To: design team
Subject: field robot for maize plots

We fertilise and inspect maize trial plots for growers, and we build and repair our own field equipment. Walking the rows takes most of our hours in June. I want a driverless four-wheeled field robot with a fertiliser trailer. We will build one a year.

What it has to do:
- Follow rows of young maize 750 mm apart, also where plants are missing. It must look down on the row from at least 1.0 m.
- Measure at most 500 mm wide when running straight, 2.0 m long with the trailer and 1.3 m high, so that it rides in our van ready to work.
- Clear level ground by 40 mm. Clods and ruts of 40 mm, even under two diagonally opposite wheels, must not lift a wheel.
- Turn on the headland with the trailer coupled, and come back two gaps over (1.5 m) without reversing.
- Drive at 1.2 m/s, fully loaded, on firm soil and slopes of 5 %.
- Carry at least 0.6 litre of granules (up to 4 mm) for each side and 0.7 litre of liquid. Each side is switched separately, and both are placed between the rows.
- Work for 20 minutes on a charge. Our chargers and field kit are 12 V. Batteries are changed with the covers on.
- Stop within 0.5 m of one press on a red button, and also when power fails.
- Weigh at most 32 kg empty, trailer included, so that two people can lift it.
- Stand showers, dust and mud.

Parts and outside work should stay under 15,000 euros for each robot. Choice of processes and suppliers is yours.

# The design

I start with the forces. If the empty train weighs 28 kg, it comes to about 30.5 kg full, or 300 N. A slope of 5 % takes 15 N. Firm soil takes perhaps a tenth of the weight, 30 N. So I need 45 N of steady pull at 1.2 m/s. For knocks I let the full 300 N pass through one axle's mounting or the hitch. Upward at the hitch, that makes 300 × 118/213 = 166 MPa in the bracket's 4 mm fold; 5052-H32 yields at 193. Downward, the bracket hangs on its rear pair of screws, and 300 × 143/192 = 223 MPa across their holes would bend it, so it needs 5 mm sheet. The axle's mounting is still to be worked out.

**Getting round in 1.5 m**

A 210 mm model-truck tyre carries this weight and is sold ready made; I cut it to 72 mm wide. With the tyres' middles 344 mm apart the robot is 416 mm over the tyres, and the ends of the stub axles make it 434 mm.

Steering decides the layout. With a 450 mm wheelbase, 30° of lock and one steered axle, the turning radius is 450/tan 30° + 150 = 929 mm. That is a 1.86 m circle, which is too wide. Skid steering would have to drag four tyres sideways: 4 × 49 N × 0.225 m = 44 N·m. The drive that I choose below gives 124 N × 0.172 m = 21 N·m at its peak. So both axles steer. The inner wheel turns 30° and the outer 23°, which gives a radius of about 460 mm and a circle of 0.92 m. Rolling true would need 18° at the outer wheel, so the tyres scrub a little.

Two steered, driven axles suggest one module built twice. Each is a closed aluminium box with its own motor, differential and servo. Four hub motors would need four gearboxes and four amplifiers, and one central motor would need shafts across a moving suspension.

Each module has a brushed 540 motor with a 26:1 planetary gearbox. An 18-tooth pinion drives a 62-tooth gear on a model-car differential, 90:1 in all. An axle gives 3 N·m at 7 A and 128 rpm, and 6.5 N·m at 14 A for short spells. Over a 105 mm radius, two axles pull 57 N at 1.4 m/s and 124 N at the peak. A half shaft carries at most 3.25 N·m. In 8 mm stainless bar with a 3 mm cross hole that is about 47 MPa.

For steering, a standing tyre with its mean load of 61 N needs about 0.8 × 61 × 0.034 = 1.66 N·m. Both wheels together ask 66 N of the track rod straight ahead and 81 N at full lock, where the inner arm's lever shrinks to 33 mm. A 2.4 N·m servo on a 14 mm pulley pulls the rod with 171 N by a steel wire, which leaves room for the rear tyres, as bottle and trailer load them more. The rod's 22 mm of travel turns the pulley by 90°, within the servo's 100° each way.

**Four loaded wheels under a tall camera**

An open differential loses its drive when one wheel lifts, so all four must stay loaded. The simple answer is to fix one axle and let the other roll. But then a 40 mm clod under the fixed axle leans the body by 6.7°, and a camera 1,147 mm up swings 134 mm sideways.

Instead, both modules roll on a ball joint low on their inner side. Four spring-dampers bear on rockers, and rods join the rockers to one plate that turns in the frame. A rising wheel turns the plate and presses its neighbours down. The body leans by only half, and the camera moves 67 mm. Clods under two diagonal wheels roll each axle by 6.7° of the 10° available and turn the plate by about 13° of 20°.

Springs of 9.7 N/mm, 66 mm from the middle, resist body roll with 4 × 9.7 × 66² = 169 N·m/rad. Each presses with 204 N at full bump. Rubber buffers under the deck stop the axles before the dampers bottom.

The camera stands on a 31.75 × 1.6 mm tube. A 20 N push at the camera gives 13 N·m where the tube enters its socket, or 12 MPa. The pan servo's 0.18 N·m is halved by a 2:1 step-up, which turns its 180° into a full circle. That is enough for a 78 g camera. A laser scanner under the nose and two rangers at each corner cover missing plants and the rows beside the robot.

**Dosing behind a swinging drawbar**

The trailer hangs on an 8 mm rod end behind the rear axle. In a 1.5 m turn it settles at 74° to the robot, and I allow 100°. Meters and valves sit behind the trailer's front plate, away from the robot's tyres.

A sliding gate would be the cheapest meter, but its flow changes with the granule and the bumps. A fluted roller doses by turns. Its flutes are 5.5 mm deep and its chamber clears it by 6 mm, so a 4 mm granule passes. The 0.25 N·m gear motor pushes with 21 N at the roller's rim. Each hopper holds 0.75 litre. The liquid rides on the robot's tail in a bought bottle, whose 76 mm bore holds 0.8 litre in the barrel alone.

**Making one**

With one robot a year and 15,000 euros, castings and moulds are out. The module boxes and frame are laser-cut 6061 plate and sheet, with threads in the edges of the 8 mm plates. Folded aluminium is 5052, which takes an inside radius of one thickness. Bearing supports, thick brackets and round pieces are milled or turned, and the mast's tubes are sawn from stock. Three-millimetre pins locate the gear supports, so that the mesh returns after a repair. The drive gears are hobbed from C45. Hoppers and meters are sintered nylon. Shell and hood are ABS, vacuum-formed over a simple form. Wheels are turned from ABS billet.

**Supply, stop and wiring**

Each axle has its own 11.1 V, 5 Ah pack, and a third feeds the computer. The rear pack also feeds the tools and gives 9.4 A, so it lasts 5/9.4 h = 32 minutes. The packs lie in open-topped side boxes and plug in under the deck.

The stop button drops three relays, which cut both drives and the tools. Dropped drive relays lay each motor on 0.68 ohm, so braking needs no supply. Each module has one power socket and one serial socket in its lid. Mast cables run inside the tube. The trailer needs one cable and one hose.

Assembly starts with the modules on their floors. Then come frame, balancing plate and rockers, modules, battery boxes, wired deck, wheels, panel, mast and trailer. Shell and hood go on last, the shell over the mast. A module comes out as a unit.

**Against the brief**

- Row following: to be tested. Camera height: met, 1,147 mm.
- Size: met, 434 mm wide, 1,810 mm long, 1,173 mm high. At full lock the tyres reach about 250 mm to each side.
- Ground clearance: met, 56 mm under the trailer's front plate.
- Clods and ruts: met in travel, 6.7° of 10°; wheel loads to be tested.
- Turn: met, 0.92 m circle. The neighbouring gap, 0.75 m over, still needs a shunt. Held at full lock, the trailer would settle near 110° and touch the robot, so the controller has to end such a turn at half a circle, where the trailer stands at 99° of the 100° that I allow. Swung fully right, the drawbar has less than 8° of rise under the bottle's cradle. A slipping tyre can use up that 1°, so coupled turns must keep to the 1.5 m circle, which also clears the cradle.
- Speed and slope: met by calculation, 1.4 m/s with 57 N against 45 N. Soft soil will use the peak. There is no holding brake, so the robot creeps on a steep slope and could run into someone. On 5 % the soil's 30 N outweighs the 15 N downhill, but at 10 % the two are equal, and a paved yard drags less than soil. So a label behind the stop button keeps the robot to slopes of 5 % and asks for chocks when it is parked. Two rubber chocks go with each robot, for the downhill side of its two lower wheels; the parts list still lacks them. A label holds nothing, so the creep stays open until one module has a power-off brake.
- Load: met, 0.75 litre for each side and 0.8 litre of liquid, with a motor and a valve for each side. Spouts and nozzles lie within 170 mm of the middle, between the rows.
- Running time: met by calculation, 32 minutes at the rated current. Battery change: met, covers on. Supply: 12 V class, but 3S packs charge to 12.6 V and a lead-acid charger gives about 14.4 V; I have to ask the buyer which kind theirs are.
- Stop: to be tested; I estimate 0.4 m. From 1.4 m/s that takes 75 N on average, but the brakes fade with speed and a 5 % descent costs 15 N. The resistors must be worked out for that.
- Mass: 28 kg by estimate, to be weighed.
- Weather: to be tested. The universal joints run open, and the bearings have only their own seals. The joints need rubber boots, not drawn yet.
- Cost: not costed; the parts list has to be priced before release. Laser-cut plate, formed covers, printed hoppers and model-car running gear serve it.

design.py (build123d, millimetres) builds the pieces and their assembly, and ends with product, the parts list, where each made piece names the folder of its shop programs. Its other words: bodies: what moves as one, the first standing still; joins: how the copies of a body hold; joints: a tree, each at 0 in the pose drawn; stops: copies that meet at the end of a range; loops: pins that close a linkage; couples: gears, screws, belts and cables; rolls: how it runs on the floor; springs: their two ends; cables: drawn only; order: each copy with the way it comes from, and how far; show: about six seconds of the product at work; along: threaded on before the wire is fixed; bends: pressed aside as the other moves; carries: the load of its use; yearly: how many are made in a year; spec: the ratings, loads, sizes and flows of such a product; drives: what moves each axis; tools: tool points with their payload; harnesses: wires and cables with their ends, holds and runs, cut to length. Part 1 of 5:

FILE: design.py
"""Four-wheel-steered maize-row robot with its fertiliser trailer. The nose points to -y, and +x is the robot's left."""

import math
from collections import defaultdict
from functools import cache

from build123d import *


X, Y, Z = Vector(1, 0, 0), Vector(0, 1, 0), Vector(0, 0, 1)
SIDES = (1, -1)
PITCH = {2: 0.4, 2.5: 0.45, 3: 0.5, 4: 0.7, 5: 0.8, 6: 1.0, 8: 1.25}  # ISO metric coarse
CLEAR = {2: 2.4, 2.5: 2.9, 3: 3.4, 4: 4.5, 5: 5.5, 8: 8.4}
LEAD_IN, THREAD_L = 0.4, 11
THIN, SHEET, STOUT, SLAB, BAR = 2, 3, 4, 8, 10  # aluminium stock: three sheets, plate and square bar
EDGE_BREAK = 0.3  # chamfer on the cut edges of the large sheets
OVERHANG = 2  # of a sheet that is screwed to a plate's edge
PLAY = 0.1  # end float of pivots and wheel bearings
PRINT_PLAY = 0.3  # on each side of what goes into a printed piece

# Standard parts
B608, B6901 = (8, 12.5, 22, 7), (12, 15.8, 24, 6)  # bore, inner ring, outside, width
SEAT_608, SEAT_6901 = B608[2] - 0.01, B6901[2] - 0.01  # M7: the outer rings are pressed in
BUSH_BORE, BUSH_D, BUSH_LIP = 6, 10, 2  # flanged sintered bush 6 x 10 x 10
SHOULDER = SLAB + BUSH_LIP + PLAY  # ISO 7379 shoulder screw 6 x 10
FLOAT = 1  # beside a bush, bearing or drive pin that carries no thrust
LONG_SHOULDER = SHOULDER + 2 * FLOAT  # ISO 7379 shoulder screw 6 x 12
BALL_W, EYE_REACH, EYE_THREAD, EYE_SHANK = 12, 27, 11, 8.5  # M5 rod ends with a wide ball
PIVOT_D, PIVOT_BALL_W = 14, 16  # spherical plain bearing 5 x 14 x 6 with a wide ball
WASHER = (8.4, 16, 1.6)  # ISO 7089 M8
LINK_D = 5
PIN_D, PIN_WALL = 3, 0.6  # ISO 8752 spring pins
CLINCH_D = 5.4  # shank of a self-clinching nut M4
GROMMET_LIP, RUBBER = 2, 2  # a grommet's lip, and the rubber sheet
BOARD_T, BOARD_INSET, STANDOFF_D, STANDOFF_L = 1.6, 4.5, 4.2, 8

# Running gear
WHEELBASE, AXLE_Z, KINGPIN_X, LOCK = 450, 105, 150, 30
TYRE_R, TYRE_W, LUG_H, LUGS = 105, 72, 9, 16
WHEEL_MID = 22  # this and the next sizes run outward from the kingpin
RIM_R, RIM_WALL, RIM_W, NAVE_R = 86, 5, 66, 28
SPOKE_PAIRS, SPOKE_W, SPOKE_GAP = 5, 7, 24
WEB, HUB_FLANGE = (44, 54), (43, 48)
HUB_D, HUB_BOSS, HUB_SLOT = 44, 18, (24, 3.1)
HUB_SCREWS = [tuple(place.position)[:2] for place in PolarLocations(17, SPOKE_PAIRS)]
SHAFT_D = 8
JOINT_D, JOINT_HALF, JOINT_SOCKET, JOINT_PIN = 16, 20, 11, 15.5  # universal joint 8 x 16 x 40
WHEEL_BEARINGS, KNUCKLE_Z = (22, 36), (-8, 42)
KNUCKLE_D, KNUCKLE_NOSE, KNUCKLE_BORE, KNUCKLE_FLAT, KNUCKLE_STEP, RELIEF_W = 44, 32, 25, 20, 22, 18
DRIVE_PIN_Z, STUB_STEP, STUB_END, CENTRE_HOLE = 44.5, 49.5, 67, 1.2
FORK_ROOT, FORK_BACK, FORK_W, EAR_R = -19.5, -38, 32, 9
FORK_GAP = KNUCKLE_FLAT + BUSH_LIP + PLAY / 2
HOUSING_BEARING = -JOINT_HALF - FLOAT - B608[3]  # clear of the joint, as the wheel bearings locate the shafts
HOUSING_SPIGOT, HOUSING_FLANGE, HOUSING_TUBE, HOUSING_BORE = 24, 50, 28, 16
HOUSING_SCREWS = [(13.5 * a, 13.5 * b) for a in SIDES for b in SIDES]
ARM_SCREWS, ARM_LENGTH, ACKERMANN = (8, 16.5), 50, 21
STEERING_ARM_T, OUTER_LOCK = 16, 23.1  # the outer wheel's angle when the inner one is at full lock

# Axle module: origin on the axle's middle, +y toward the frame
BOX_X, BOX_Y, FLOOR_Z, LID_Z = 80, 57, -33, 92
WALL_X = BOX_X - SLAB
WALL_MID = BOX_X - SLAB / 2
EDGE_SCREWS_Y, EDGE_SCREWS_Z = (-40, 40), (-4, 72)
GEAR_MODULE, GEAR_TEETH, PINION_TEETH, BACKLASH, GEARBOX_RATIO = 1, 62, 18, 0.1, 26
GEAR_X, GEAR_W, GEAR_BORE = 46, 8, 18
GEAR_SCREWS = [(9.2 * a, 9.2 * b) for a in SIDES for b in SIDES]
PINION_X, PINION_W, PINION_L, PINION_HUB, PINION_SCREW = 45.5, 9, 16, 15, 12.5
GEARBOX_SHAFT, KEY_W, KEY_TOP = 9.525, 2.4, 5.8  # 3/8 inch shaft with a 3/32 inch key
MOTOR_Z = 36
MOTOR_Y = -math.sqrt((GEAR_MODULE * (GEAR_TEETH + PINION_TEETH) / 2) ** 2 - MOTOR_Z**2)
GEARBOX_W, GEARBOX_L, GEARBOX_PILOT, MOTOR_D, MOTOR_L = 38, 46, 20, 35.8, 50
GEARBOX_SCREWS = [(12.7 * a, 12.7 * b) for a in SIDES for b in SIDES]
ENCODER_D, ENCODER_L = 22, 9
BULKHEAD_X, BULKHEAD_SCREWS = 35, (-35, 30)
BULKHEAD_DOWELS, WALL_DOWELS, DOWEL_DEPTH = (-24, 22.5), (-25, 25), 6
BULKHEAD_MID = BULKHEAD_X + SLAB / 2
DIFF_D, DIFF_X, DIFF_HALF, CUP_START, CUP_L, CUP_SLOT = 33, 34, 25, 7, 14, 6.5
DIFF_FLOAT = 0.25  # at each shoulder, so that the dowelled blocks don't pinch the bearings
BLOCK_SEAT = B6901[3] + DIFF_FLOAT
BLOCK_R, BLOCK_SCREWS = 16, (-10, 10)
CUP_SLOT_FLOOR = DIFF_HALF + CUP_START + CUP_L - CUP_SLOT  # from the differential's middle
CUP_PIN = CUP_SLOT_FLOOR + FLOAT + PIN_D / 2  # the half shaft's pin plunges in the slot
SHAFT_PIN = JOINT_PIN - JOINT_SOCKET  # cross holes, from a shaft's ends
HALF_SHAFT = {s: KINGPIN_X - JOINT_SOCKET - s * DIFF_X - CUP_PIN + SHAFT_PIN for s in SIDES}
SERVO_EARS, SERVO_PITCH, SERVO_Y, SERVO_Z, SERVO_EAR_T = (-21, 54), 17.8, 22, 38, 4  # 66 x 30 servo, hung output down
SERVO_X, SERVO_BLOCK_W = BULKHEAD_MID - SERVO_EARS[1], 27
TRACK_Z = STEERING_ARM_T / 2 + BALL_W / 2
TRACK_X = KINGPIN_X - ACKERMANN
PULLEY_R, PULLEY_Z, GROOVE_W, NIPPLE_D = 14, (-6, 6.5), 3, 2.5
HORN_D, HORN_SEAT = 24, 5
HORN_SCREWS = [(6 * a, 6 * b) for a in SIDES for b in SIDES]
POT_Z, POT_KNURL, POT_HOLE = -1, 5.8, 7.3  # the pulley's bore springs the split 6 mm shaft together
TETHER_T, TETHER_W, TETHER_X = 0.3, 14, -13
COLLAR_X, COLLAR_D, COLLAR_W = TRACK_X - 14, 18, 6
TRACK_SLOT, TRACK_SLOT_H, WIPER_H = 26, 10, 18
WIRE_D, WIRE_HOLE, WIRE_OFFSET, WIRE_NOTCH = 1, 1.2, 6.5, 16
TRAY_Z = MOTOR_Z + GEARBOX_W / 2
GEARBOX_FEET = [(x, s * 7) for x in (-6, -40) for s in SIDES]
TRAY_SCREWS = [(BULKHEAD_X + x, MOTOR_Y + y) for x, y in GEARBOX_FEET]
AMPLIFIER, AMPLIFIER_AT = (64, 56), (-26, -27)
CONTROLLER, CONTROLLER_AT = (62, 56), (39, -27)
POWER_SOCKET, SERIAL_SOCKET, POWER_SOCKET_SCREWS = (-56, 28), (56, 28), (-13, 13)
RAIL_X, RAIL_Y, RAIL_SCREWS = 28, (-66, 78), (-42, 46)
CLEVIS_SCREWS, CLEVIS_CHEEK, CLEVIS_W, CLEVIS_HOLE = (-7, 7), 6, 24, 5.1
BUMPER_ARM = 58
BUMPER_SCREWS = [(s * BUMPER_ARM, y) for s in SIDES for y in (-50, -32)]

# Suspension, in the module's coordinates
MIDDLE = WHEELBASE / 2
ROLL, BALANCE, DROOP, BUMP = 10, 20, 3, 17  # the buffers take the load 6 before the dampers bottom
PIVOT_Y, PIVOT_Z, WISHBONE_X, WISHBONE_Y, WISHBONE_NOSE = 77, -17, BOX_X - PLAY / 2, 165, 10
WISHBONE_ENDS = {1: WISHBONE_X, -1: FLOAT - WISHBONE_X}  # one bush locates the wishbone; the other floats, and takes up the scatter of the frame's width
DAMPER_X, LUG_Z, ROCKER_Z = WALL_X - BALL_W / 2, -22, 93
DAMPER_L, SPRING_SEATS = ROCKER_Z - LUG_Z, (28, 94)
SPRING_WIRE, SPRING_D, SPRING_COILS, SPRING_FREE = 2.5, 21.5, 6, 70
ROCKER_TIP, ROCKER_DROP, BOSS_R = 46, 90, 8
ROCKER_Y = PIVOT_Y + ROCKER_TIP
PLATE_PIN_Y = 12
PLATE_TOP = AXLE_Z + ROCKER_Z - ROCKER_DROP - BALL_W / 2
RAIL_TOP = LID_Z + SHEET + BAR
UPPER_LINK_Y = (72, 170)
BUFFER_D, BUFFER_H, BUFFER_AT = 30, 36, (50, -15)

# Centre frame and deck
FRAME_X, FRAME_Y, FRAME_Z = BOX_X + BUSH_LIP, 114, AXLE_Z + FLOOR_Z
FRAME_MID, FRAME_OUT = FRAME_X + SLAB / 2, FRAME_X + SLAB
FRAME_FLOOR_SCREWS, DECK_SCREWS = (-38, 38), (-102, -72, 72, 102)
CROSS_BAR_Y, CROSS_BAR_Z = MIDDLE - UPPER_LINK_Y[1], AXLE_Z + RAIL_TOP - BAR / 2
DECK_Z = 247
DECK_TOP = DECK_Z + SHEET
DECK_EDGE = [(150, 116, 6), (110, 150, 20), (110, 268, 12), (136, 288, 6), (122, 320, 10), (60, 345, 20)]
STAY_TAB, STAY_Y, STAY_SCREW_X = (245, 285), (255, 275), FRAME_OUT - 16  # two screws keep the tab from turning under the strut's thrust
SIDE_BOX_X, SIDE_BOX_Y, SIDE_BOX_Z = 136, 90, (80, 187)
SIDE_BOX_SCREWS = [(s * 102, z) for s in SIDES for z in (98, 174)]
PACK, STRAP_W, STRAP_T = (28, 135, 43), 20, 1.5  # 3S 5 Ah pack
PACK_X, PAD_T, PACK_SHIFT = 112, 2, 17  # the logic pack lies on the right drive pack, clear of its lead
COMPUTER, COMPUTER_X = (100, 115, 28), 99
PORT_Z = DECK_TOP + 13
COMPUTER_SCREWS = [(37.5 * a, 37.5 * b) for a in SIDES for b in SIDES]  # VESA 75
POWER_BOARD, POWER_BOARD_AT = (130, 90), (0, -112)
SENSOR_BOARD, SENSOR_BOARD_AT = (110, 90), (-15, 112)
PLUG_WINDOW = (68, 40)
PACK_SOCKETS = {"left": (PACK_X, -88), "right": (-PACK_X, -88), "logic": (-PACK_X, -10)}
CABLE_HOLES, CABLE_HOLE_D = [(80 * a, 305 * b) for a in SIDES for b in SIDES], 25
DECK_TIES = {  # bridges for cable ties: x, y and the way the cable runs
    "rear supply 1": (43, -22, 90), "rear supply 2": (47, 120, 90), "sensor supply": (-54, -10, 90), "scanner supply": (-12, -232, 270), "scanner link": (100, -205, 270),
    "front link 1": (-66, 10, 270), "front link 2": (-69, -135, 270), "front link 3": (0, -164, 0), "row camera": (94, 134, -20), "weed camera": (80, 122, 0),
    "corner 1a": (-77, -2, 270), "corner 1b": (-78, -145, 270), "corner 1c": (8, -228, 270), "corner 2a": (-79, 19, 262), "corner 2b": (-95, -126, 270), "corner 2c": (-99, -236, 270),
    "corner 3a": (32, 250, 90), "corner 4a": (-99, 230, 90), "pan servo": (-14, 30, 270), "pump": (4, 258, 90), "trailer": (-4, 242, 90),
}

# Shell. Rows: z, nose y, tail y, half width. Plan: one half of the outline, from -1 to 1.
SKIN, RIM_Z, TAIL_RIM_Z = 2, 250, 266
SHELL_ROWS = [(232, -363, 368, 165), (254, -361, 366, 164), (276, -357, 363, 162), (298, -344, 357, 157), (319, -302, 350, 146),
              (336, -236, 342, 129), (350, -166, 323, 108), (360, -110, 290, 89), (367, -67, 260, 71), (370, -45, 245, 58)]
SHELL_PLAN = [(0, -1), (0.4, -0.98), (0.71, -0.922), (0.91, -0.81), (0.985, -0.55), (1, -0.25), (1, 0.25), (0.995, 0.55), (0.95, 0.8), (0.78, 0.94), (0.42, 0.992), (0, 1)]
ARCH_R, ARCH_Y, ARCH_Z, ARCH_X = 96, 213, 194, 178
FLARE, FENDER_H, FENDER_R = 58, (28, 18), 30  # the front fenders are the higher ones
SILL_X, SILL_Z, SILL_DRAFT = 173, 277, 3
LINER_R, LINER_X, LINER_FLANGE, LINER_GAP = 102, (DECK_EDGE[1][0] + PRINT_PLAY, 168), (12, 45), 30
LINER_SCREWS, LINER_NOTCH = [(DECK_EDGE[1][0] - 6, s * 36) for s in SIDES], (64, 84, 2.5)
LAMP_DISH, LAMP_DISH_R = (138, -343, 382), 100
SHELL_SCREWS_Y, SHELL_SCREW_Z = (-92, 92), 267
PANEL_TOP = SHELL_ROWS[-1][0] - SKIN
PANEL_Z = PANEL_TOP - SHEET
PANEL_X, PANEL_Y, PANEL_WINDOW = 53, (-39, 240), (40, -33, 234)
PANEL_POSTS, POST_D = [(s * x, y) for s in SIDES for x, y in ((32, 32), (14, 225))], 10
ROOF_SCREWS = [(s * 47, y) for s in SIDES for y in (65, 100, 165, 200)]
STOP_AT, STOP_HOLE, BUTTON_HOLE = (0, 62), 16.2, 12.2
BUTTONS = [(24, 126), (0, 148), (26, 172), (0, 172), (-26, 172)]
SLOPE_LABEL, SLOPE_LABEL_AT = (60, 28, 0.3), (0, 95)  # between the stop button and the others

# Mast
MAST_Y, MAST_D, MAST_WALL, MAST_Z = 5, 31.75, 1.6, (385, 1067)  # inch-and-a-quarter tube
SOCKET_D, SOCKET_WALL, SOCKET_TOP = 38, 3, 497
FOOT_LIFT, FOOT_D, FOOT_T, FOOT_H, FOOT_BOSS, FOOT_SCREW_Z = 50, 66, 5, 36, 47, 24
FOOT_SCREWS = [(28, 0), (0, 28), (-28, 0), (0, -28)]
FOOT_Z = DECK_TOP + FOOT_LIFT
CLAMP_EAR, CLAMP_SCREW, SLIT = 9, 7, 3.2  # a clamp's ears, and its screw's distance from the tube
BRACKET_Z, BRACKET_REACH, WEED_CAMERA_Y, WEED_CAMERA_SCREWS = 746, 110, -48, (-10, 10)
MAST_HOLE_Z, MAST_HOLE_D = 778, 10
HEAD_D, HEAD_H, HEAD_Y, HEAD_LID = 48, 35, 5, 3
CAMERA_CABLE, SPINDLE_BORE, SPINDLE_D, PAN_BUSH_D = 2.4, 4, 8, 12  # the cable hangs free in the spindle, and twists over the length of the mast
SPINDLE_NOSE, SPINDLE_PITCH, SPINDLE_FLATS, SPINDLE_NUT = 7, 0.75, 6, 4
HEAD_SCREWS, HEAD_SPIGOT = [(s * 16.5, -3) for s in SIDES], 18
PAN_MODULE, PAN_TEETH, PAN_PINION, PAN_BACKLASH, PAN_GEAR_Z, PAN_GEAR_W, PAN_SPLINE = 0.5, 40, 20, 0.06, 31, 3, 4.5
PAN_SERVO_Z, PAN_SERVO_EARS = 20, (-19.2, 8.6)
PAN_SERVO = (-sum(PAN_SERVO_EARS) / 2, math.sqrt((PAN_MODULE * (PAN_TEETH + PAN_PINION)) ** 2 - sum(PAN_SERVO_EARS) ** 2) / 2)
FORK_Z = HEAD_H + SLAB + BUSH_LIP + PLAY
CAMERA_D, CAMERA_BACK, CAMERA_PIVOT, CAMERA_W, CAMERA_TILT = 34, 24, 35, 38, 38

# Nose, corners and tail
SCANNER_Y, SCANNER_W, SCANNER_Z = -350, 84, (91, 145, 227)  # the bumper rises with the axle, and stays under the window at full bump
SCANNER_BACK = SCANNER_Y + SCANNER_W / 2
SCANNER_SCREWS, SCANNER_PORT = [(s * 22, z) for s in SIDES for z in (163, 195)], (-335, 183)
SCANNER_BRACKET_SCREWS = [(s * 35, SCANNER_BACK - 17) for s in SIDES]
GUARD_Z, GUARD_X, GUARD_T = 202, 50, 12
GUARD_SCREWS = [(s * GUARD_X, GUARD_Z + GUARD_T / 2) for s in SIDES]
BUMPER_T, BUMPER_X, BUMPER_Y = 5, 182, (-180, -138, -126)  # crown, tips and back edge, from the axle
RANGER_AT, RANGER_TURN, RANGER_Z, RANGER_R = (186, 369), 38, (131, 191), 25
RANGER_BACK, RANGER_FACE, RANGER_SCREWS = -16, 24, (143, 179)
RANGER_MID, SONAR_Y, INFRARED_Y, RANGER_PLUG_Y = sum(RANGER_Z) / 2, 13, -13, 16
SONAR, SONAR_CAN, SONAR_PITCH, INFRARED = (14, 20, 43), 16, 23, (16, 13, 30)
ARM_W, ARM_T, ARM_BEND, ARM_DECK_SCREWS = 20, 5, 30, (-97, -111)
HITCH_Y, HITCH_TOP, HITCH_BALL_W, HITCH_REACH, HITCH_ANGLE = 465, 231, 18, 28, 8
HITCH_SPACER, HITCH_SWING, HITCH_TILT = 5, 100, 15  # a half turn at full lock swings the trailer by 99 degrees
HITCH_Z = HITCH_TOP - STOUT - HITCH_SPACER - HITCH_BALL_W / 2
HITCH_SCREWS = [(s * 28, y) for s in SIDES for y in (272, 322)]
BOTTLE_D, BOTTLE_Y, BOTTLE_X, BANDS_X = 78, 418, (-108, 76, 98, 124), (-70, 55)  # base, shoulder, neck and cap
CRADLE_W, CRADLE_SCREWS = 44, [(s * 14, BOTTLE_Y) for s in SIDES]
BOTTLE_Z = HITCH_TOP + THIN + 3 + BOTTLE_D / 2
CRADLE_H = BOTTLE_Z - HITCH_TOP - math.sqrt((BOTTLE_D / 2) ** 2 - (CRADLE_W / 2 - THIN) ** 2)
PUMP_DROP, PUMP_BARB, PUMP_PORT = 18, 42, 8

# Trailer: origin on the ground under the hitch, +y rearward
DRAWBAR, DRAWBAR_END, DRAWBAR_SCREWS = 16, 650, (306, 360, 520, 638)
BED_TOP = HITCH_Z - DRAWBAR / 2
BED_Z = BED_TOP - SHEET
BED_EDGE = [(42, 292, 4), (42, 352, 10), (104, 460, 20), (110, 730, 10), (126, 760, 10), (126, 822, 6), (160, 822, 6), (160, 940, 8)]
TRAILER_AXLE, HANGER_X, HANGER_W = 590, 112, 64
HANGER_SCREWS = [(s * 85, TRAILER_AXLE + y) for s in SIDES for y in (-20, 20)]
TRAILER_HUB_X = 155 - WHEEL_MID
TRAILER_SPIGOT, TRAILER_FLANGE, TRAILER_HUB_SCREWS = 28.5, 54, [(15 * a, 15 * b) for a in SIDES for b in SIDES]
HOOD_ROWS = [(187, 343, 926, 135), (209, 345, 923, 133), (231, 349, 919, 130), (253, 356, 913, 124), (275, 367, 906, 115),
             (294, 385, 897, 103), (308, 411, 887, 86), (315, 450, 873, 66)]
HOOD_PLAN = [(0, -1), (0.28, -0.985), (0.5, -0.9), (0.7, -0.72), (0.9, -0.48), (0.98, -0.2), (1, 0.25), (0.99, 0.62), (0.9, 0.885), (0.55, 0.985), (0, 1)]
HOOD_ARCH_R, HOOD_ARCH_Z, HOOD_ARCH_X = 100, 138, 140
HOOD_NOTCH, HOOD_NOTCH_D = (0, 334, 225.5), 63
HOOD_POSTS = [(18, 490), (-18, 490), (0, 845)]
APRON_Y, APRON_X, APRON_Z, APRON_SCREWS = 283, 146, (56, 184), [(s * 26, DRAWBAR_SCREWS[0]) for s in SIDES]
HOPPER_X, HOPPER_W, HOPPER_D, HOPPER_H, HOPPER_WALL, HOPPER_FLOOR = 114, 130, 46, 160, 2, 5
BEAD_D, BEAD_L, BEAD_DROP, BEAD_CATCH = 2.4, 30, 5, 0.6  # the lids' snap
BEAD_Y = HOPPER_D / 2 - HOPPER_WALL + BEAD_CATCH - BEAD_D / 2
METER_Y, METER_Z, METER_W, METER_L, SPOUT_L = APRON_Y + STOUT, 160, 52, 43, 80
METER_SCREWS, HOPPER_SCREWS, OUTLET = [(s * 19, -12) for s in SIDES], (-19, 19), (16, 24)
OUTLET_Y = 16
ROLLER_D, ROLLER_L, ROLLER_HUB = 24, 33, 10
FLUTES, FLUTE_D, FLUTE_DEPTH, CHAMBER_D = 6, 9, 5.5, 36  # for granules of up to 4
FEED_MOTOR_SCREWS, FEED_MOTOR_L, FEED_SHAFT, FELT = [(6, 6), (-6, -6)], 54, (7, 17), (2, 4)
VALVE_X, VALVE_Z, VALVE_SCREWS, NOZZLE_DROP = 160, 148, (-6, 6), 48
TEE_Z, TEE_SCREW, TEE_PORT = 130, -12, 8
STAND_Y, STAND_TOP, STAND_SCREWS = 290, 353, (-37, 37)
BEACON_D, BEACON_H, BEACON_SCREWS = 52, 60, (-15, 15)
TRAILER_BOARD, TRAILER_BOARD_AT = (70, 90), (52, 665)
BED_HOLE, TRAILER_SOCKET = (30, 440), (-22, 160)
BED_TIES = {"supply": (34, 530, 270), "loom": (50, 530, 270), "beacon 1": (66, 530, 270), "beacon 2": (56, 430, 270)}


# ---------------------------------------------------------------- Features. Each works on the open BuildPart.

CUT, KEEP = Mode.SUBTRACT, Mode.INTERSECT
STANDING = (Align.CENTER, Align.CENTER, Align.MIN)


def along(at, way, across=None):
    """A place whose z points that way."""
    return Plane(origin=at, x_dir=across, z_dir=way).location


def both(half):
    return (-half, half)


def mirrored(half):
    """A whole outline from its +x half."""
    return [*half, *((-x, *rest) for x, *rest in reversed(half) if x)]


def oblong(u, v, radius=0):
    return [(u[0], v[0], radius), (u[1], v[0], radius), (u[1], v[1], radius), (u[0], v[1], radius)]


def outline(corners, plane=Plane.XY):
    """A sketch of a polygon whose corners (u, v, radius) are rounded."""
    points, turns = [Vector(c[0], c[1]) for c in corners], []
    for k, (corner, here) in enumerate(zip(corners, points)):
        back, on = (points[k - 1] - here).normalized(), (points[(k + 1) % len(points)] - here).normalized()
        radius, half = corner[2] if len(corner) > 2 else 0, math.radians(back.get_angle(on)) / 2
        reach = radius / math.tan(half)
        turns.append((here + back * reach, here + (back + on).normalized() * (radius / math.sin(half) - radius), here + on * reach) if radius else (here,))
    with BuildSketch(plane) as sketch:
        with BuildLine():
            for k, turn in enumerate(turns):
                if (turn[0] - turns[k - 1][-1]).length > 1e-6:
                    Line(turns[k - 1][-1], turn[0])
                if len(turn) > 1:
                    ThreePointArc(*turn)
        make_face()
    return sketch.sketch


def plate(corners, thickness, plane=Plane.XY, mode=Mode.ADD):
    extrude(outline(corners, plane), thickness, dir=plane.z_dir, mode=mode)


def bent(points, thickness, width, plane, mode=Mode.ADD):
    """Folded sheet that lies to the left of the points; a point's third number is its inside radius, else one thickness."""
    spots = [Vector(p[0], p[1]) for p in points]
    ways = [(b - a).normalized() for a, b in zip(spots, spots[1:])]
    near, far = [], []
    for point, spot, a, b in zip(points, spots, ways[:1] + ways, ways + ways[-1:]):
        turn, inside = a.cross(b).Z, point[2] if len(point) > 2 else thickness
        other = spot + Z.cross(a + b) * (thickness / (1 + a.dot(b)))
        near.append((spot.X, spot.Y, (inside + thickness * (turn > 0)) * (a is not b)))
        far.append((other.X, other.Y, (inside + thickness * (turn < 0)) * (a is not b)))
    plate(near + far[::-1], width, plane, mode)


def block(x, y, z, mode=Mode.ADD):
    with Locations((sum(x) / 2, sum(y) / 2, sum(z) / 2)):
        Box(abs(x[1] - x[0]), abs(y[1] - y[0]), abs(z[1] - z[0]), mode=mode)


def rod(points, way, d, length, mode=Mode.ADD):
    with Locations(*(along(p, way) for p in points)):
        Cylinder(d / 2, length, align=STANDING, mode=mode)


def drill(points, way, d, depth):
    rod(points, way, d, depth, CUT)


def tap(points, way, d, depth):
    """Blind threads, with the tapping hole three pitches deeper."""
    drill(points, way, d, depth)
    drill(points, way, d - PITCH[d], depth + 3 * PITCH[d])


def seat(points, way, d, depth):
    """Fitting bores, with a lead-in."""
    drill(points, way, d, depth)
    with Locations(*(along(p, way) for p in points)):
        Cone(d / 2 + LEAD_IN, d / 2, LEAD_IN, align=STANDING, mode=CUT)


def chamfered(profile):
    """A turned profile (r, z) with the chamfers that its corners (r, z, size) ask for."""
    points = []
    for k, (r, z, *size) in enumerate(profile):
        for other in (profile[k - 1], profile[(k + 1) % len(profile)]) if size else ():
            share = size[0] / math.dist(other[:2], (r, z))
            points.append((r + (other[0] - r) * share, z + (other[1] - z) * share))
        points += [] if size else [(r, z)]
    return points


def turned(profile, at=Location(), mode=Mode.ADD):
    revolve(outline(chamfered(profile), Plane(at * Plane.XZ.location)), Axis.Z.located(at), mode=mode)


def ring(bore, d, z, lead=LEAD_IN):
    return [(bore / 2, z[0], lead), (d / 2, z[0], lead), (d / 2, z[1], lead), (bore / 2, z[1], lead)]


def peg(d, z, lead=LEAD_IN):
    return [(0, z[0]), (d / 2, z[0], lead), (d / 2, z[1], lead), (0, z[1])]


def hexagon(across, z, mode=Mode.ADD):
    with BuildSketch(Plane.XY.offset(z[0])) as sketch:
        RegularPolygon(across / 2, 6, major_radius=False)
    extrude(sketch.sketch, z[1] - z[0], mode=mode)


def polar(radius, degrees):
    return (radius * math.cos(math.radians(degrees)), radius * math.sin(math.radians(degrees)))


def teeth(module, count, backlash, z):
    """Cuts involute teeth of 20 degrees into a blank; one tooth stands on +x."""
    pitch = module * count / 2
    base, root, tip = pitch * math.cos(math.radians(20)), pitch - 1.25 * module, pitch + 1.25 * module
    involute = lambda r: math.degrees(math.tan(a := math.acos(min(base / r, 1))) - a)
    gap = lambda r: 90 / count + math.degrees(backlash / 2 / pitch) + involute(r) - involute(pitch)
    foot = max(base, root + 0.35 * module)
    with BuildSketch() as space:
        with BuildLine():
            for s in SIDES:
                ThreePointArc(*(polar(r, s * gap(r)) for r in (foot, pitch, tip)))
            Polyline(polar(foot, gap(foot)), polar(root, 0.6 * gap(foot)), polar(root, -0.6 * gap(foot)), polar(foot, -gap(foot)))
            Line(polar(tip, gap(tip)), polar(tip, -gap(tip)))
        make_face()
    with BuildSketch(Plane.XY.offset(z[0])) as spaces:
        with PolarLocations(0, count, 180 / count):
            add(space.sketch)
    extrude(spaces.sketch, z[1] - z[0], dir=Z, mode=CUT)


def level(points, z):
    return [(x, y, z) for x, y in points]


def board_holes(size, at=(0, 0)):
    return [(at[0] + a * (size[0] / 2 - BOARD_INSET), at[1] + b * (size[1] / 2 - BOARD_INSET)) for a in SIDES for b in SIDES]


def skin(rows, plan, inset):
    """A smooth body through level outlines, taken in by inset square to its surface."""
    whole = mirrored(plan)[6:] + plan[:6]
    steps = [math.hypot(a[0] - b[0], 2.2 * (a[1] - b[1])) for a, b in zip(whole, whole[1:] + whole[:1])]
    seam = lambda points: [(points[1] - points[-1]) / (steps[0] + steps[-1])] * 2
    curve = lambda points: Edge.make_spline(points, seam(points), periodic=True, parameters=[sum(steps[:k]) for k in range(len(steps) + 1)], scale=False)
    grid = [[Vector(u * half, (nose + tail) / 2 + v * (tail - nose) / 2, z) for u, v in whole] for z, nose, tail, half in rows]
    sections = []
    for below, row, above in zip(grid[:1] + grid, grid, grid[1:] + grid[-1:]):
        outside = curve(row)
        inward = [((b - p) / max((b - p).length, 1) + (p - a) / max((p - a).length, 1)).cross(outside.tangent_at(p)).normalized() for a, p, b in zip(below, row, above)]
        sections.append(Wire([curve([p + Vector(n.X, n.Y, 0 if row is below else -1 if row is above else n.Z) * inset for p, n in zip(row, inward)])]))
    return Solid.make_loft(sections)


def wheel_arch(radius, height, x, y, z, inset):
    """Fenders on both sides of a body, whose edge has this radius where it is trimmed at x."""
    edge, crown, rise = radius - inset / math.cos(math.radians(FLARE)), radius + height - inset, math.tan(math.radians(FLARE))
    for s in SIDES:
        profile = [(s * (x - 70), 0), (s * (x + 12), 0), (s * (x + 6), edge - 6 * rise), (s * (x - (crown - edge) / rise), crown, FENDER_R - inset), (s * (x - 70), crown)]
        revolve(outline(profile, Plane((0, y, z))), Axis((0, y, z), X), 180)


# ---------------------------------------------------------------- The shell and the trailer's hood


def sill_x(z, inset=0):
    return SILL_X - inset - (z - RIM_Z) * math.tan(math.radians(SILL_DRAFT))


@cache
def shell_form(inset):
    with BuildPart() as form:
        add(skin(SHELL_ROWS, SHELL_PLAN, inset))
        low, ledge = SHELL_ROWS[0][0] + 4, SILL_Z - inset / 2
        plate(mirrored([(sill_x(low, inset), low), (sill_x(ledge, inset), ledge, 5 - inset), (sill_x(ledge, inset) - 20, ledge + 16)]), 2 * ARCH_Y, Plane.XZ.offset(-ARCH_Y))
        for y, height in zip(both(ARCH_Y), FENDER_H):
            wheel_arch(ARCH_R, height, ARCH_X, y, ARCH_Z, inset)
        with Locations(*((s * LAMP_DISH[0], *LAMP_DISH[1:]) for s in SIDES)):
            Sphere(LAMP_DISH_R + inset, rotation=(0, 0, -90), mode=CUT)
    return form.part


ROOF_WINDOW = oblong(both(PANEL_WINDOW[0]), PANEL_WINDOW[1:], 22)


def make_shell():
    with BuildPart() as shell:
        add(shell_form(0))
        add(shell_form(SKIN), mode=CUT)
        block(both(ARCH_X), both(400), (RIM_Z, 400), KEEP)
        block(both(200), (ARCH_Y, 400), (0, TAIL_RIM_Z), CUT)
        plate(ROOF_WINDOW, 400, mode=CUT)
        drill(level(ROOF_SCREWS, PANEL_Z), Z, CLEAR[3], 10)
        for s in SIDES:
            drill([Vector(p) - INTO_SILL[s] for p in SHELL_SCREWS[s]], INTO_SILL[s], CLEAR[4], 2 * SKIN)
    return shell.part


@cache
def hood_form(inset):
    with BuildPart() as form:
        add(skin(HOOD_ROWS, HOOD_PLAN, inset))
        wheel_arch(HOOD_ARCH_R, FENDER_H[0], HOOD_ARCH_X, TRAILER_AXLE, HOOD_ARCH_Z, inset)
    return form.part


def make_hood():
    with BuildPart() as hood:
        add(hood_form(0))
        add(hood_form(SKIN), mode=CUT)
        block(both(HOOD_ARCH_X), (0, 1000), (BED_TOP + 1, 400), KEEP)
        drill([HOOD_NOTCH], -Z, HOOD_NOTCH_D, 30)  # the drawbar and the beacon's lead pass here
        drill(level(HOOD_POSTS, 300), Z, CLEAR[4], 20)
    return hood.part


# ---------------------------------------------------------------- Axle module

BOX_EDGE = BOX_X + OVERHANG
END_WALL_SCREWS = [(s * WALL_MID, y) for s in SIDES for y in EDGE_SCREWS_Y]
SIDE_WALL_SCREWS = [(s * WALL_MID, z) for s in SIDES for z in EDGE_SCREWS_Z]
SERVO_SCREWS = [(SERVO_X + x, SERVO_Y + s * SERVO_PITCH / 2) for x in SERVO_EARS for s in SIDES]
BLOCK_FOOT_SCREWS = [(DIFF_X + s * (DIFF_HALF + SLAB / 2), y) for s in SIDES for y in BLOCK_SCREWS]
FOOT_HOLES = BLOCK_FOOT_SCREWS + SERVO_SCREWS[:2] + [(BULKHEAD_MID, y) for y in BULKHEAD_SCREWS]
BLOCK_DOWELS = [(DIFF_X + s * (DIFF_HALF + SLAB / 2), 0) for s in SIDES]
MOTOR_DOWELS = [(BULKHEAD_MID, y) for y in BULKHEAD_DOWELS]
END_WALL_DOWELS = [(s * WALL_MID, y) for s in SIDES for y in WALL_DOWELS]


def make_module_floor():
    with BuildPart() as floor:
        plate(oblong(both(BOX_EDGE), both(BOX_Y + SHEET), 2), SHEET)
        drill(END_WALL_SCREWS + FOOT_HOLES, Z, CLEAR[4], SHEET)
        drill(BLOCK_DOWELS + MOTOR_DOWELS + END_WALL_DOWELS, Z, PIN_D, SHEET)
        drill(BUMPER_SCREWS, Z, CLINCH_D, SHEET)  # for the bumper's nuts; in the rear module short screws shut them
    return floor.part


def power_socket_cut_out(x, y):
    plate(oblong(both(4.6), both(8.4), 1), SHEET, Plane((x, y)), CUT)  # XT60E
    drill([(x, y + v) for v in POWER_SOCKET_SCREWS], Z, 3, SHEET)  # M3


def make_module_lid():
    with BuildPart() as lid:
        plate(oblong(both(BOX_EDGE), both(BOX_Y + SHEET), 2), SHEET)
        drill(END_WALL_SCREWS + [(s * RAIL_X, y) for s in SIDES for y in RAIL_SCREWS], Z, CLEAR[4], SHEET)
        power_socket_cut_out(*POWER_SOCKET)
        drill([SERIAL_SOCKET], Z, CLEAR[8], SHEET)  # M8 panel socket
    return lid.part


def make_outer_wall():
    with BuildPart() as wall:
        plate(oblong(both(BOX_EDGE), (FLOOR_Z + 0.2, LID_Z - 0.2), 1), SHEET)
        drill(SIDE_WALL_SCREWS, Z, CLEAR[4], SHEET)
    return wall.part


def make_inner_wall():
    with BuildPart() as wall:
        notch = LUG_Z + BOSS_R + 0.3  # over the damper lugs
        plate(mirrored([(WALL_X - 0.3, FLOOR_Z + 0.2, 1), (WALL_X - 0.3, notch), (BOX_EDGE, notch, 1), (BOX_EDGE, LID_Z - 0.2, 1)]), SHEET)
        drill(SIDE_WALL_SCREWS + [(x, PIVOT_Z) for x in CLEVIS_SCREWS], Z, CLEAR[4], SHEET)
    return wall.part


def make_end_wall():
    with BuildPart() as wall:
        lug, top = PIVOT_Y + BOSS_R, LUG_Z + BOSS_R
        plate([(-BOX_Y, FLOOR_Z), (lug, FLOOR_Z, BOSS_R), (lug, top, BOSS_R), (BOX_Y, top), (BOX_Y, LID_Z), (-BOX_Y, LID_Z)], SLAB, Plane.YZ.offset(-SLAB / 2))
        plate(oblong((TRACK_SLOT, BOX_Y + TRACK_SLOT_H), [TRACK_Z + z for z in both(TRACK_SLOT_H / 2)], TRACK_SLOT_H / 2), SLAB, Plane.YZ.offset(-SLAB / 2), CUT)  # track rod and wire
        for s in SIDES:
            seat([(s * SLAB / 2, 0, 0)], -s * X, HOUSING_SPIGOT, SLAB / 2)
            tap([(0, s * BOX_Y, z) for z in EDGE_SCREWS_Z], -s * Y, 4, THREAD_L)
        drill([(-SLAB / 2, y, z) for y, z in HOUSING_SCREWS], X, CLEAR[4], SLAB)
        drill([(0, y, FLOOR_Z) for y in WALL_DOWELS], Z, PIN_D, DOWEL_DEPTH)
        drill([(-SLAB / 2, PIVOT_Y, LUG_Z)], X, 5, SLAB)  # M5
        tap([(0, y, FLOOR_Z) for y in EDGE_SCREWS_Y], Z, 4, THREAD_L)
        tap([(0, y, LID_Z) for y in EDGE_SCREWS_Y], -Z, 4, THREAD_L)
    return wall.part


def make_rod_wiper():
    """Covers the end wall's slot; track rod and wire part its slit. Origin on the rod."""
    with BuildPart() as wiper:
        plate(oblong((TRACK_SLOT - 4 - ARM_LENGTH, BOX_Y - 0.2 - ARM_LENGTH), both(WIPER_H / 2), 1), RUBBER)
        plate(oblong((TRACK_SLOT + 1 - ARM_LENGTH, 4.5), both(WIRE_D / 2), WIRE_D / 2), RUBBER, mode=CUT)
        drill([(0, 0)], Z, LINK_D, RUBBER)
    return wiper.part


def make_top_rail():
    with BuildPart() as rail:
        block(both(BAR / 2), RAIL_Y, (0, BAR))
        drill([(0, y) for y in RAIL_SCREWS], Z, 4, BAR)  # M4
        drill([(0, UPPER_LINK_Y[0])], Z, 5, BAR)  # M5
    return rail.part


def make_clevis():
    """Origin on the wishbone's ball, whose bolt stands upright."""
    with BuildPart() as clevis:
        back, gap = BOX_Y + SHEET - PIVOT_Y, PIVOT_BALL_W / 2
        cheek, face = gap + CLEVIS_CHEEK, Plane.YZ.offset(-CLEVIS_W / 2)
        plate(oblong((back, 7), both(cheek), 1), CLEVIS_W, face)
        plate(oblong((back + CLEVIS_CHEEK, 20), both(gap), 3.2), CLEVIS_W, face, CUT)
        drill([(x, back, 0) for x in CLEVIS_SCREWS], Y, 4, CLEVIS_CHEEK)  # M4
        drill([(0, 0, 0)], Z, CLEVIS_HOLE, cheek)
        drill([(0, 0, 0)], -Z, 5, cheek)  # M5
    return clevis.part


def make_bearing_block():
    with BuildPart() as bearing_block:
        plate(mirrored([(BLOCK_R, FLOOR_Z), (BLOCK_R, BLOCK_R, BLOCK_R)]), SLAB, Plane.YZ)
        seat([(0, 0, 0)], X, SEAT_6901, BLOCK_SEAT)
        drill([(0, 0, 0)], X, B6901[2] - 4, SLAB)
        tap([(SLAB / 2, y, FLOOR_Z) for y in BLOCK_SCREWS], Z, 4, THREAD_L)
        drill([(SLAB / 2, 0, FLOOR_Z)], Z, PIN_D, DOWEL_DEPTH)
    return bearing_block.part


def make_motor_bulkhead():
    """Stands astride the differential, and carries the gearbox and one ear of the servo."""
    with BuildPart() as bulkhead:
        arch, out, inner = DIFF_D / 2 + 1.5, -42, SERVO_Y + SERVO_BLOCK_W / 2
        plate([(out, FLOOR_Z), (-arch, FLOOR_Z), (-arch, arch, arch), (arch, arch, arch), (arch, FLOOR_Z), (inner, FLOOR_Z), (inner, SERVO_Z), (1, SERVO_Z, 5.5), (1, TRAY_Z, 2), (out, TRAY_Z, 2)], SLAB, Plane.YZ)
        drill([(0, inner, TRACK_Z)], X, WIRE_NOTCH, SLAB)  # the steering wire swings into this notch
        seat([(0, MOTOR_Y, MOTOR_Z)], X, GEARBOX_PILOT, SLAB)
        drill([(0, MOTOR_Y + y, MOTOR_Z + z) for y, z in GEARBOX_SCREWS], X, CLEAR[3], SLAB)
        tap([(SLAB / 2, y, FLOOR_Z) for y in BULKHEAD_SCREWS], Z, 4, THREAD_L)
        drill([(SLAB / 2, y, FLOOR_Z) for y in BULKHEAD_DOWELS], Z, PIN_D, DOWEL_DEPTH)
        tap([(SLAB / 2, y, SERVO_Z) for _, y in SERVO_SCREWS[:2]], -Z, 4, 9.5)
    return bulkhead.part


def make_servo_block():
    """Origin on the servo's axis. It stands on the foot of the potentiometer's tether."""
    with BuildPart() as servo_block:
        block([SERVO_EARS[0] + x for x in both(SLAB / 2)], both(SERVO_BLOCK_W / 2), (FLOOR_Z + TETHER_T, SERVO_Z))
        drill([(SERVO_EARS[0] - SLAB / 2, SERVO_BLOCK_W / 2, TRACK_Z)], X, WIRE_NOTCH, SLAB)  # the steering wire swings into this notch
        for z, way in ((FLOOR_Z + TETHER_T, Z), (SERVO_Z, -Z)):
            tap([(SERVO_EARS[0], s * SERVO_PITCH / 2, z) for s in SIDES], way, 4, THREAD_L)
    return servo_block.part


def make_potentiometer_tether():
    """The potentiometer hangs on its own shaft. This strip keeps its case from turning, and yields to the pulley's run-out."""
    with BuildPart() as tether:
        foot = [SERVO_EARS[0] + x for x in both(SLAB / 2)]
        bent([(foot[0], FLOOR_Z), (TETHER_X, FLOOR_Z, 1), (TETHER_X, POT_Z, 1), (TETHER_W / 2, POT_Z)], TETHER_T, TETHER_W, Plane.XZ.offset(-TETHER_W / 2))
        block(foot, both(SERVO_BLOCK_W / 2), (FLOOR_Z, FLOOR_Z + TETHER_T))
        drill([(SERVO_EARS[0], s * SERVO_PITCH / 2, FLOOR_Z) for s in SIDES], Z, CLEAR[4], TETHER_T)
        drill([(0, 0, POT_Z)], Z, POT_HOLE, TETHER_T)  # M7 bush of the potentiometer
    return tether.part


GROOVE = [(PULLEY_R + 1, -GROOVE_W / 2), (PULLEY_R - WIRE_D / 2, -GROOVE_W / 2), (PULLEY_R - WIRE_D / 2, GROOVE_W / 2), (PULLEY_R + 1, GROOVE_W / 2)]
PULLEY_PROFILE = [(POT_KNURL / 2, PULLEY_Z[0], LEAD_IN), (PULLEY_R + 1, PULLEY_Z[0], LEAD_IN), *GROOVE, (PULLEY_R + 1, PULLEY_Z[1], LEAD_IN),
                  (HORN_D / 2 + 0.02, PULLEY_Z[1], LEAD_IN), (HORN_D / 2 + 0.02, HORN_SEAT), (POT_KNURL / 2, HORN_SEAT, LEAD_IN)]


def make_steering_pulley():
    """Centred on the rim of the servo's horn, and screwed to it. The wire takes one turn in the groove, and its middle nipple lies in the pocket."""
    with BuildPart() as pulley:
        turned(PULLEY_PROFILE)
        drill(level(HORN_SCREWS, PULLEY_Z[0]), Z, CLEAR[3], PULLEY_Z[1] - PULLEY_Z[0])
        drill([(0, -PULLEY_R, 0)], Y, NIPPLE_D, 4)
    return pulley.part


def make_link(centres):
    """A rod with an M5 thread at each end, for rod ends this far apart."""
    with BuildPart() as link:
        start = EYE_REACH - EYE_THREAD + 1
        turned(peg(LINK_D, (start, centres - start), 0.5))
    return link.part


PULL_ROD_L, UPPER_LINK_L = MIDDLE - PLATE_PIN_Y - ROCKER_Y, UPPER_LINK_Y[1] - UPPER_LINK_Y[0]


def make_track_rod():
    return make_link(2 * TRACK_X)


def make_balance_rod():
    return make_link(PULL_ROD_L)


def make_locating_link():
    return make_link(UPPER_LINK_L)


COLLAR_PROFILE = ring(EYE_SHANK + PLAY, COLLAR_D, both(COLLAR_W / 2))


def make_wire_adjuster():
    """Slid along the rod end's shank to tension the wire, whose nipple sits behind the small hole."""
    with BuildPart() as collar:
        turned(COLLAR_PROFILE)
        drill([(0, 0, 0)], -Y, 3, COLLAR_D)  # M3
        drill([(0, WIRE_OFFSET, -COLLAR_W / 2)], Z, WIRE_HOLE, COLLAR_W)
    return collar.part


GEAR_PROFILE = ring(GEAR_BORE, GEAR_MODULE * (GEAR_TEETH + 2), (0, GEAR_W))
PINION_TIP = GEAR_MODULE * (PINION_TEETH + 2) / 2
PINION_PROFILE = [(GEARBOX_SHAFT / 2, 0, LEAD_IN), (PINION_TIP, 0, LEAD_IN), (PINION_TIP, PINION_W, LEAD_IN), (PINION_HUB / 2, PINION_W), (PINION_HUB / 2, PINION_L, LEAD_IN), (GEARBOX_SHAFT / 2, PINION_L, LEAD_IN)]


def make_axle_gear():
    """Runs greased, inside the module."""
    with BuildPart() as gear:
        turned(GEAR_PROFILE)
        teeth(GEAR_MODULE, GEAR_TEETH, BACKLASH, (0, GEAR_W))
        drill(GEAR_SCREWS, Z, CLEAR[3], GEAR_W)
    return gear.part


def make_drive_pinion():
    with BuildPart() as pinion:
        turned(PINION_PROFILE)
        teeth(GEAR_MODULE, PINION_TEETH, BACKLASH, (0, PINION_W))
        block((0, KEY_TOP), both(KEY_W / 2), (0, PINION_L), CUT)
        drill([(0, 0, PINION_SCREW)], -X, 3, PINION_HUB)  # M3
    return pinion.part


def make_half_shaft(length):
    with BuildPart() as shaft:
        turned(peg(SHAFT_D, (0, length)))
        drill([(-SHAFT_D, 0, z) for z in (SHAFT_PIN, length - SHAFT_PIN)], X, PIN_D, 2 * SHAFT_D)
    return shaft.part


def make_short_half_shaft():
    return make_half_shaft(HALF_SHAFT[1])


def make_long_half_shaft():
    return make_half_shaft(HALF_SHAFT[-1])


# From here to the tyre the origin is on the kingpin, z runs outward, and x toward the track rod.
STUB_R, SPACER_D = B6901[0] / 2, B6901[1] - 0.2
STUB_PROFILE = [(0, JOINT_SOCKET), (SHAFT_D / 2, JOINT_SOCKET, LEAD_IN), (SHAFT_D / 2, JOINT_HALF), (SPACER_D / 2, JOINT_HALF), (SPACER_D / 2, WHEEL_BEARINGS[0]), (STUB_R, WHEEL_BEARINGS[0]),
                (STUB_R, STUB_STEP, LEAD_IN), (SHAFT_D / 2, STUB_STEP), (SHAFT_D / 2, STUB_END, 0.8), (CENTRE_HOLE, STUB_END), (0, STUB_END - CENTRE_HOLE)]
BEARING_SPACER_PROFILE = ring(B6901[0] + PLAY, SPACER_D, (WHEEL_BEARINGS[0] + B6901[3], WHEEL_BEARINGS[1]), 0.2)


def make_stub_axle():
    """From bar as sold, tempered to 30 HRC. The wheel nut, at 12 N m, clamps hub, inner rings and spacer against its collar."""
    with BuildPart() as stub:
        turned(STUB_PROFILE)  # M8 beyond the wheel's web
        drill([(-SHAFT_D, 0, z) for z in (JOINT_PIN, DRIVE_PIN_Z)], X, PIN_D, 2 * SHAFT_D)
    return stub.part


def make_bearing_spacer():
    return make_turned(BEARING_SPACER_PROFILE)


FLANGE_Z, FORK_R = BOX_X - KINGPIN_X, 34.5
HOUSING_PROFILE = [(HOUSING_BORE / 2, FLANGE_Z - 6, LEAD_IN), (HOUSING_SPIGOT / 2 - 0.02, FLANGE_Z - 6, LEAD_IN), (HOUSING_SPIGOT / 2 - 0.02, FLANGE_Z), (HOUSING_FLANGE / 2, FLANGE_Z, LEAD_IN), (HOUSING_FLANGE / 2, FLANGE_Z + SLAB),
                   (HOUSING_TUBE / 2, FLANGE_Z + SLAB), (HOUSING_TUBE / 2, FORK_BACK), (HOUSING_FLANGE / 2, FORK_BACK), (FORK_R, FORK_BACK + 10), (FORK_R, EAR_R + 0.5, LEAD_IN),
                   (SEAT_608 / 2 + LEAD_IN, EAR_R + 0.5, LEAD_IN), (SEAT_608 / 2 + LEAD_IN, FORK_ROOT), (SEAT_608 / 2, FORK_ROOT - LEAD_IN), (SEAT_608 / 2, HOUSING_BEARING), (HOUSING_BORE / 2, HOUSING_BEARING)]

def make_axle_housing():
    with BuildPart() as housing:
        turned(HOUSING_PROFILE)
        ears = [(FORK_W / 2, FORK_BACK - 1), (FORK_W / 2, FORK_ROOT), (EAR_R - 2, EAR_R, 8)]
        plate([*mirrored(ears), (-40, FORK_BACK - 1), (-40, 20), (40, 20), (40, FORK_BACK - 1)], 80, Plane.XZ.offset(-40), CUT)
        block(both(40), both(FORK_GAP), (FORK_ROOT, 20), CUT)
        for s in SIDES:
            block(both(40), (s * (FORK_GAP + SLAB), s * 40), (FORK_BACK, 20), CUT)
        drill([(0, -40, 0)], Y, BUSH_D, 80)  # reamed in line
        drill(level(HOUSING_SCREWS, FLANGE_Z), Z, 4, SLAB)  # M4
    return housing.part


KNUCKLE_PROFILE = [(KNUCKLE_BORE / 2, KNUCKLE_Z[0], LEAD_IN), (KNUCKLE_D / 2, KNUCKLE_Z[0], 1), (KNUCKLE_D / 2, KNUCKLE_STEP), (KNUCKLE_NOSE / 2, KNUCKLE_STEP + 6)]
SEAT_FLOORS = (WHEEL_BEARINGS[0] + B6901[3], WHEEL_BEARINGS[1] - PLAY)  # the spacer is longer than the shoulder, so that the balls carry none of the nut's force
BEARING_SEATS = [(KNUCKLE_NOSE / 2, KNUCKLE_Z[1], 1), (SEAT_6901 / 2, KNUCKLE_Z[1], LEAD_IN), (SEAT_6901 / 2, SEAT_FLOORS[1]), (10.5, SEAT_FLOORS[1]), (10.5, SEAT_FLOORS[0]), (SEAT_6901 / 2, SEAT_FLOORS[0]),
                 (SEAT_6901 / 2, WHEEL_BEARINGS[0]), (KNUCKLE_BORE / 2, WHEEL_BEARINGS[0] - 1)]


def make_knuckle():
    with BuildPart() as knuckle:
        turned(KNUCKLE_PROFILE + BEARING_SEATS)
        block((-40, KNUCKLE_FLAT), both(KNUCKLE_FLAT), KNUCKLE_Z, KEEP)
        block(both(40), both(RELIEF_W / 2), (KNUCKLE_Z[0], 0), CUT)  # the universal joint swings in this relief
        drill([(0, -40, 0)], Y, 5, 80)  # M5 for the kingpins
        drill([(0, 0, z) for z in ARM_SCREWS], X, 4, 40)  # M4
    return knuckle.part


def make_steering_arm():
    with BuildPart() as arm:
        top, eye = KNUCKLE_FLAT + SLAB, 6.5
        plate([(KNUCKLE_FLAT, -4), (ARM_LENGTH - 3, -ACKERMANN - eye, eye), (ARM_LENGTH + eye, -ACKERMANN - eye, eye), (ARM_LENGTH + eye, 3.5 - ACKERMANN, eye), (top, 2, 3.5),
               (top, KNUCKLE_STEP, 1), (KNUCKLE_FLAT, KNUCKLE_STEP)], STEERING_ARM_T, Plane.XZ.offset(-STEERING_ARM_T / 2))
        drill([(KNUCKLE_FLAT, 0, z) for z in ARM_SCREWS], X, CLEAR[4], SLAB)
        drill([(ARM_LENGTH, -STEERING_ARM_T / 2, -ACKERMANN)], Y, 5, STEERING_ARM_T)  # M5
    return arm.part


HUB_START, HUB_SLOT_END = KNUCKLE_Z[1], DRIVE_PIN_Z + PIN_D / 2 + 0.5
HUB_PROFILE = [(STUB_R + 0.015, HUB_START, 0.3), (SPACER_D / 2, HUB_START), (SPACER_D / 2, HUB_FLANGE[0]), (HUB_D / 2, HUB_FLANGE[0], LEAD_IN), (HUB_D / 2, HUB_FLANGE[1], LEAD_IN), (HUB_BOSS / 2 - 0.03, HUB_FLANGE[1]),
               (HUB_BOSS / 2 - 0.03, WEB[1], LEAD_IN), (CLEAR[8] / 2, WEB[1], LEAD_IN), (CLEAR[8] / 2, STUB_STEP + 0.5), (STUB_R + 0.015, STUB_STEP + 0.5)]


def make_wheel_hub():
    with BuildPart() as hub:
        turned(HUB_PROFILE)
        plate(oblong(both(HUB_SLOT[0] / 2), both(HUB_SLOT[1] / 2), HUB_SLOT[1] / 2), HUB_SLOT_END, mode=CUT)  # the drive pin lies in this slot, clear of its floor
        drill(HUB_SCREWS, Z, 4, HUB_FLANGE[1])  # M4
    return hub.part


RIM = (WHEEL_MID - RIM_W / 2, WHEEL_MID + RIM_W / 2)
WHEEL_PROFILE = [(RIM_R - RIM_WALL, RIM[0], 1), (RIM_R, RIM[0], 1), (RIM_R, RIM[1], 1), (RIM_R - RIM_WALL + 1, RIM[1]), (RIM_R - RIM_WALL, WEB[1]), (HUB_BOSS / 2, WEB[1]), (HUB_BOSS / 2, HUB_FLANGE[1], 0.6),
                 (HUB_D / 2 + 0.5, HUB_FLANGE[1]), (HUB_D / 2 + 0.5, WEB[0]), (RIM_R - RIM_WALL, WEB[0])]


def make_wheel():
    with BuildPart() as wheel:
        turned(WHEEL_PROFILE)
        with BuildSketch(Plane.XY.offset(WEB[0])) as windows:
            Circle(RIM_R - RIM_WALL - 2)
            Circle(NAVE_R, mode=CUT)
            with PolarLocations(NAVE_R - SPOKE_W, SPOKE_PAIRS), GridLocations(0, SPOKE_GAP + SPOKE_W, 1, 2):
                Rectangle(RIM_R, SPOKE_W, align=(Align.MIN, Align.CENTER), mode=CUT)
            fillet(windows.vertices(), 4.5)
        extrude(amount=WEB[1] - WEB[0], mode=CUT)
        drill(level(HUB_SCREWS, WEB[0]), Z, CLEAR[4], WEB[1] - WEB[0])
    return wheel.part


def make_tyre():
    """Model-truck tyre with chevron lugs, cut down to the rim's width."""
    with BuildPart() as tyre:
        half, carcass = TYRE_W / 2, TYRE_R - LUG_H
        for s in SIDES:
            lug = outline([(-15, s * -3), (-4, s * -3), (14, s * (half - 14)), (17, s * half), (6, s * half), (3.5, s * (half - 13))], Plane.YZ.offset(RIM_R))
            add([Rot(0, 0, 360 * (k + (s < 0) / 2) / LUGS) * extrude(lug, 25, dir=X, mode=Mode.PRIVATE) for k in range(LUGS)])
        revolve(outline([(RIM_R, 1 - half), (TYRE_R, 1 - half, 9), (TYRE_R, half - 1, 9), (RIM_R, half - 1)], Plane.XZ), mode=KEEP)
        revolve(outline([(RIM_R, -half, 2), (carcass, -half, 7), (carcass, half, 7), (RIM_R, half, 2)], Plane.XZ))
    return tyre.part


def make_board_tray():
    with BuildPart() as tray:
        plate(oblong((AMPLIFIER_AT[0] - AMPLIFIER[0] / 2 - 1, WALL_X - 1), (1 - BOX_Y, 3), 2), THIN)
        drill(TRAY_SCREWS, Z, CLEAR[3], THIN)
        drill(board_holes(AMPLIFIER, AMPLIFIER_AT) + board_holes(CONTROLLER, CONTROLLER_AT), Z, STANDOFF_D, THIN)
    return tray.part


def make_board(size):
    with BuildPart() as board:
        block(both(size[0] / 2), both(size[1] / 2), (0, BOARD_T))
        drill(board_holes(size), Z, 3.2, BOARD_T)
    return board.part


def make_amplifier_board():
    return make_board(AMPLIFIER)


def make_axle_board():
    return make_board(CONTROLLER)


def make_power_board():
    return make_board(POWER_BOARD)


def make_sensor_board():
    return make_board(SENSOR_BOARD)


def make_trailer_board():
    return make_board(TRAILER_BOARD)


# ---------------------------------------------------------------- Centre frame and suspension

FRAME_FEET = [(s * FRAME_MID, y) for s in SIDES for y in FRAME_FLOOR_SCREWS]


def make_frame_floor():
    with BuildPart() as floor:
        plate(oblong(both(FRAME_OUT + OVERHANG), both(FRAME_FLOOR_SCREWS[1] + 10), 3), SHEET)
        drill(FRAME_FEET, Z, CLEAR[4], SHEET)
        drill([(0, 0)], Z, CLEAR[5], SHEET)
    return floor.part


def make_frame_side():
    with BuildPart() as side:
        face = Plane.YZ.offset(-SLAB / 2)
        plate(mirrored([(78, FRAME_Z, 10), (FRAME_Y, 88, 10), (FRAME_Y, DECK_Z)]), SLAB, face)
        plate(mirrored([(40, 92, 8), (52, 102, 8), (92, 102, 8), (92, 186, 8)]), SLAB, face, CUT)
        plate(oblong(both(42), (198, DECK_Z - 12), 8), SLAB, face, CUT)
        for s in SIDES:
            seat([(s * SLAB / 2, y, AXLE_Z + PIVOT_Z) for y in both(MIDDLE - WISHBONE_Y)], -s * X, BUSH_D, SLAB / 2)
        drill([(-SLAB / 2, y, AXLE_Z + ROCKER_Z) for y in both(MIDDLE - ROCKER_Y)], X, 5, SLAB)  # M5
        drill([(-SLAB / 2, y, z) for y, z in SIDE_BOX_SCREWS], X, 4, SLAB)  # M4
        drill([(-SLAB / 2, y, CROSS_BAR_Z) for y in both(CROSS_BAR_Y)], X, CLEAR[4], SLAB)
        tap([(0, y, FRAME_Z) for y in FRAME_FLOOR_SCREWS], Z, 4, THREAD_L)
        tap([(0, y, DECK_Z) for y in DECK_SCREWS], -Z, 4, THREAD_L)
    return side.part


def make_cross_bar():
    with BuildPart() as bar:
        block(both(FRAME_X), both(BAR / 2), both(BAR / 2))
        drill([(x, 0, -BAR / 2) for x in both(RAIL_X)], Z, 5, BAR)  # M5
        for s in SIDES:
            tap([(s * FRAME_X, 0, 0)], -s * X, 4, THREAD_L)
    return bar.part
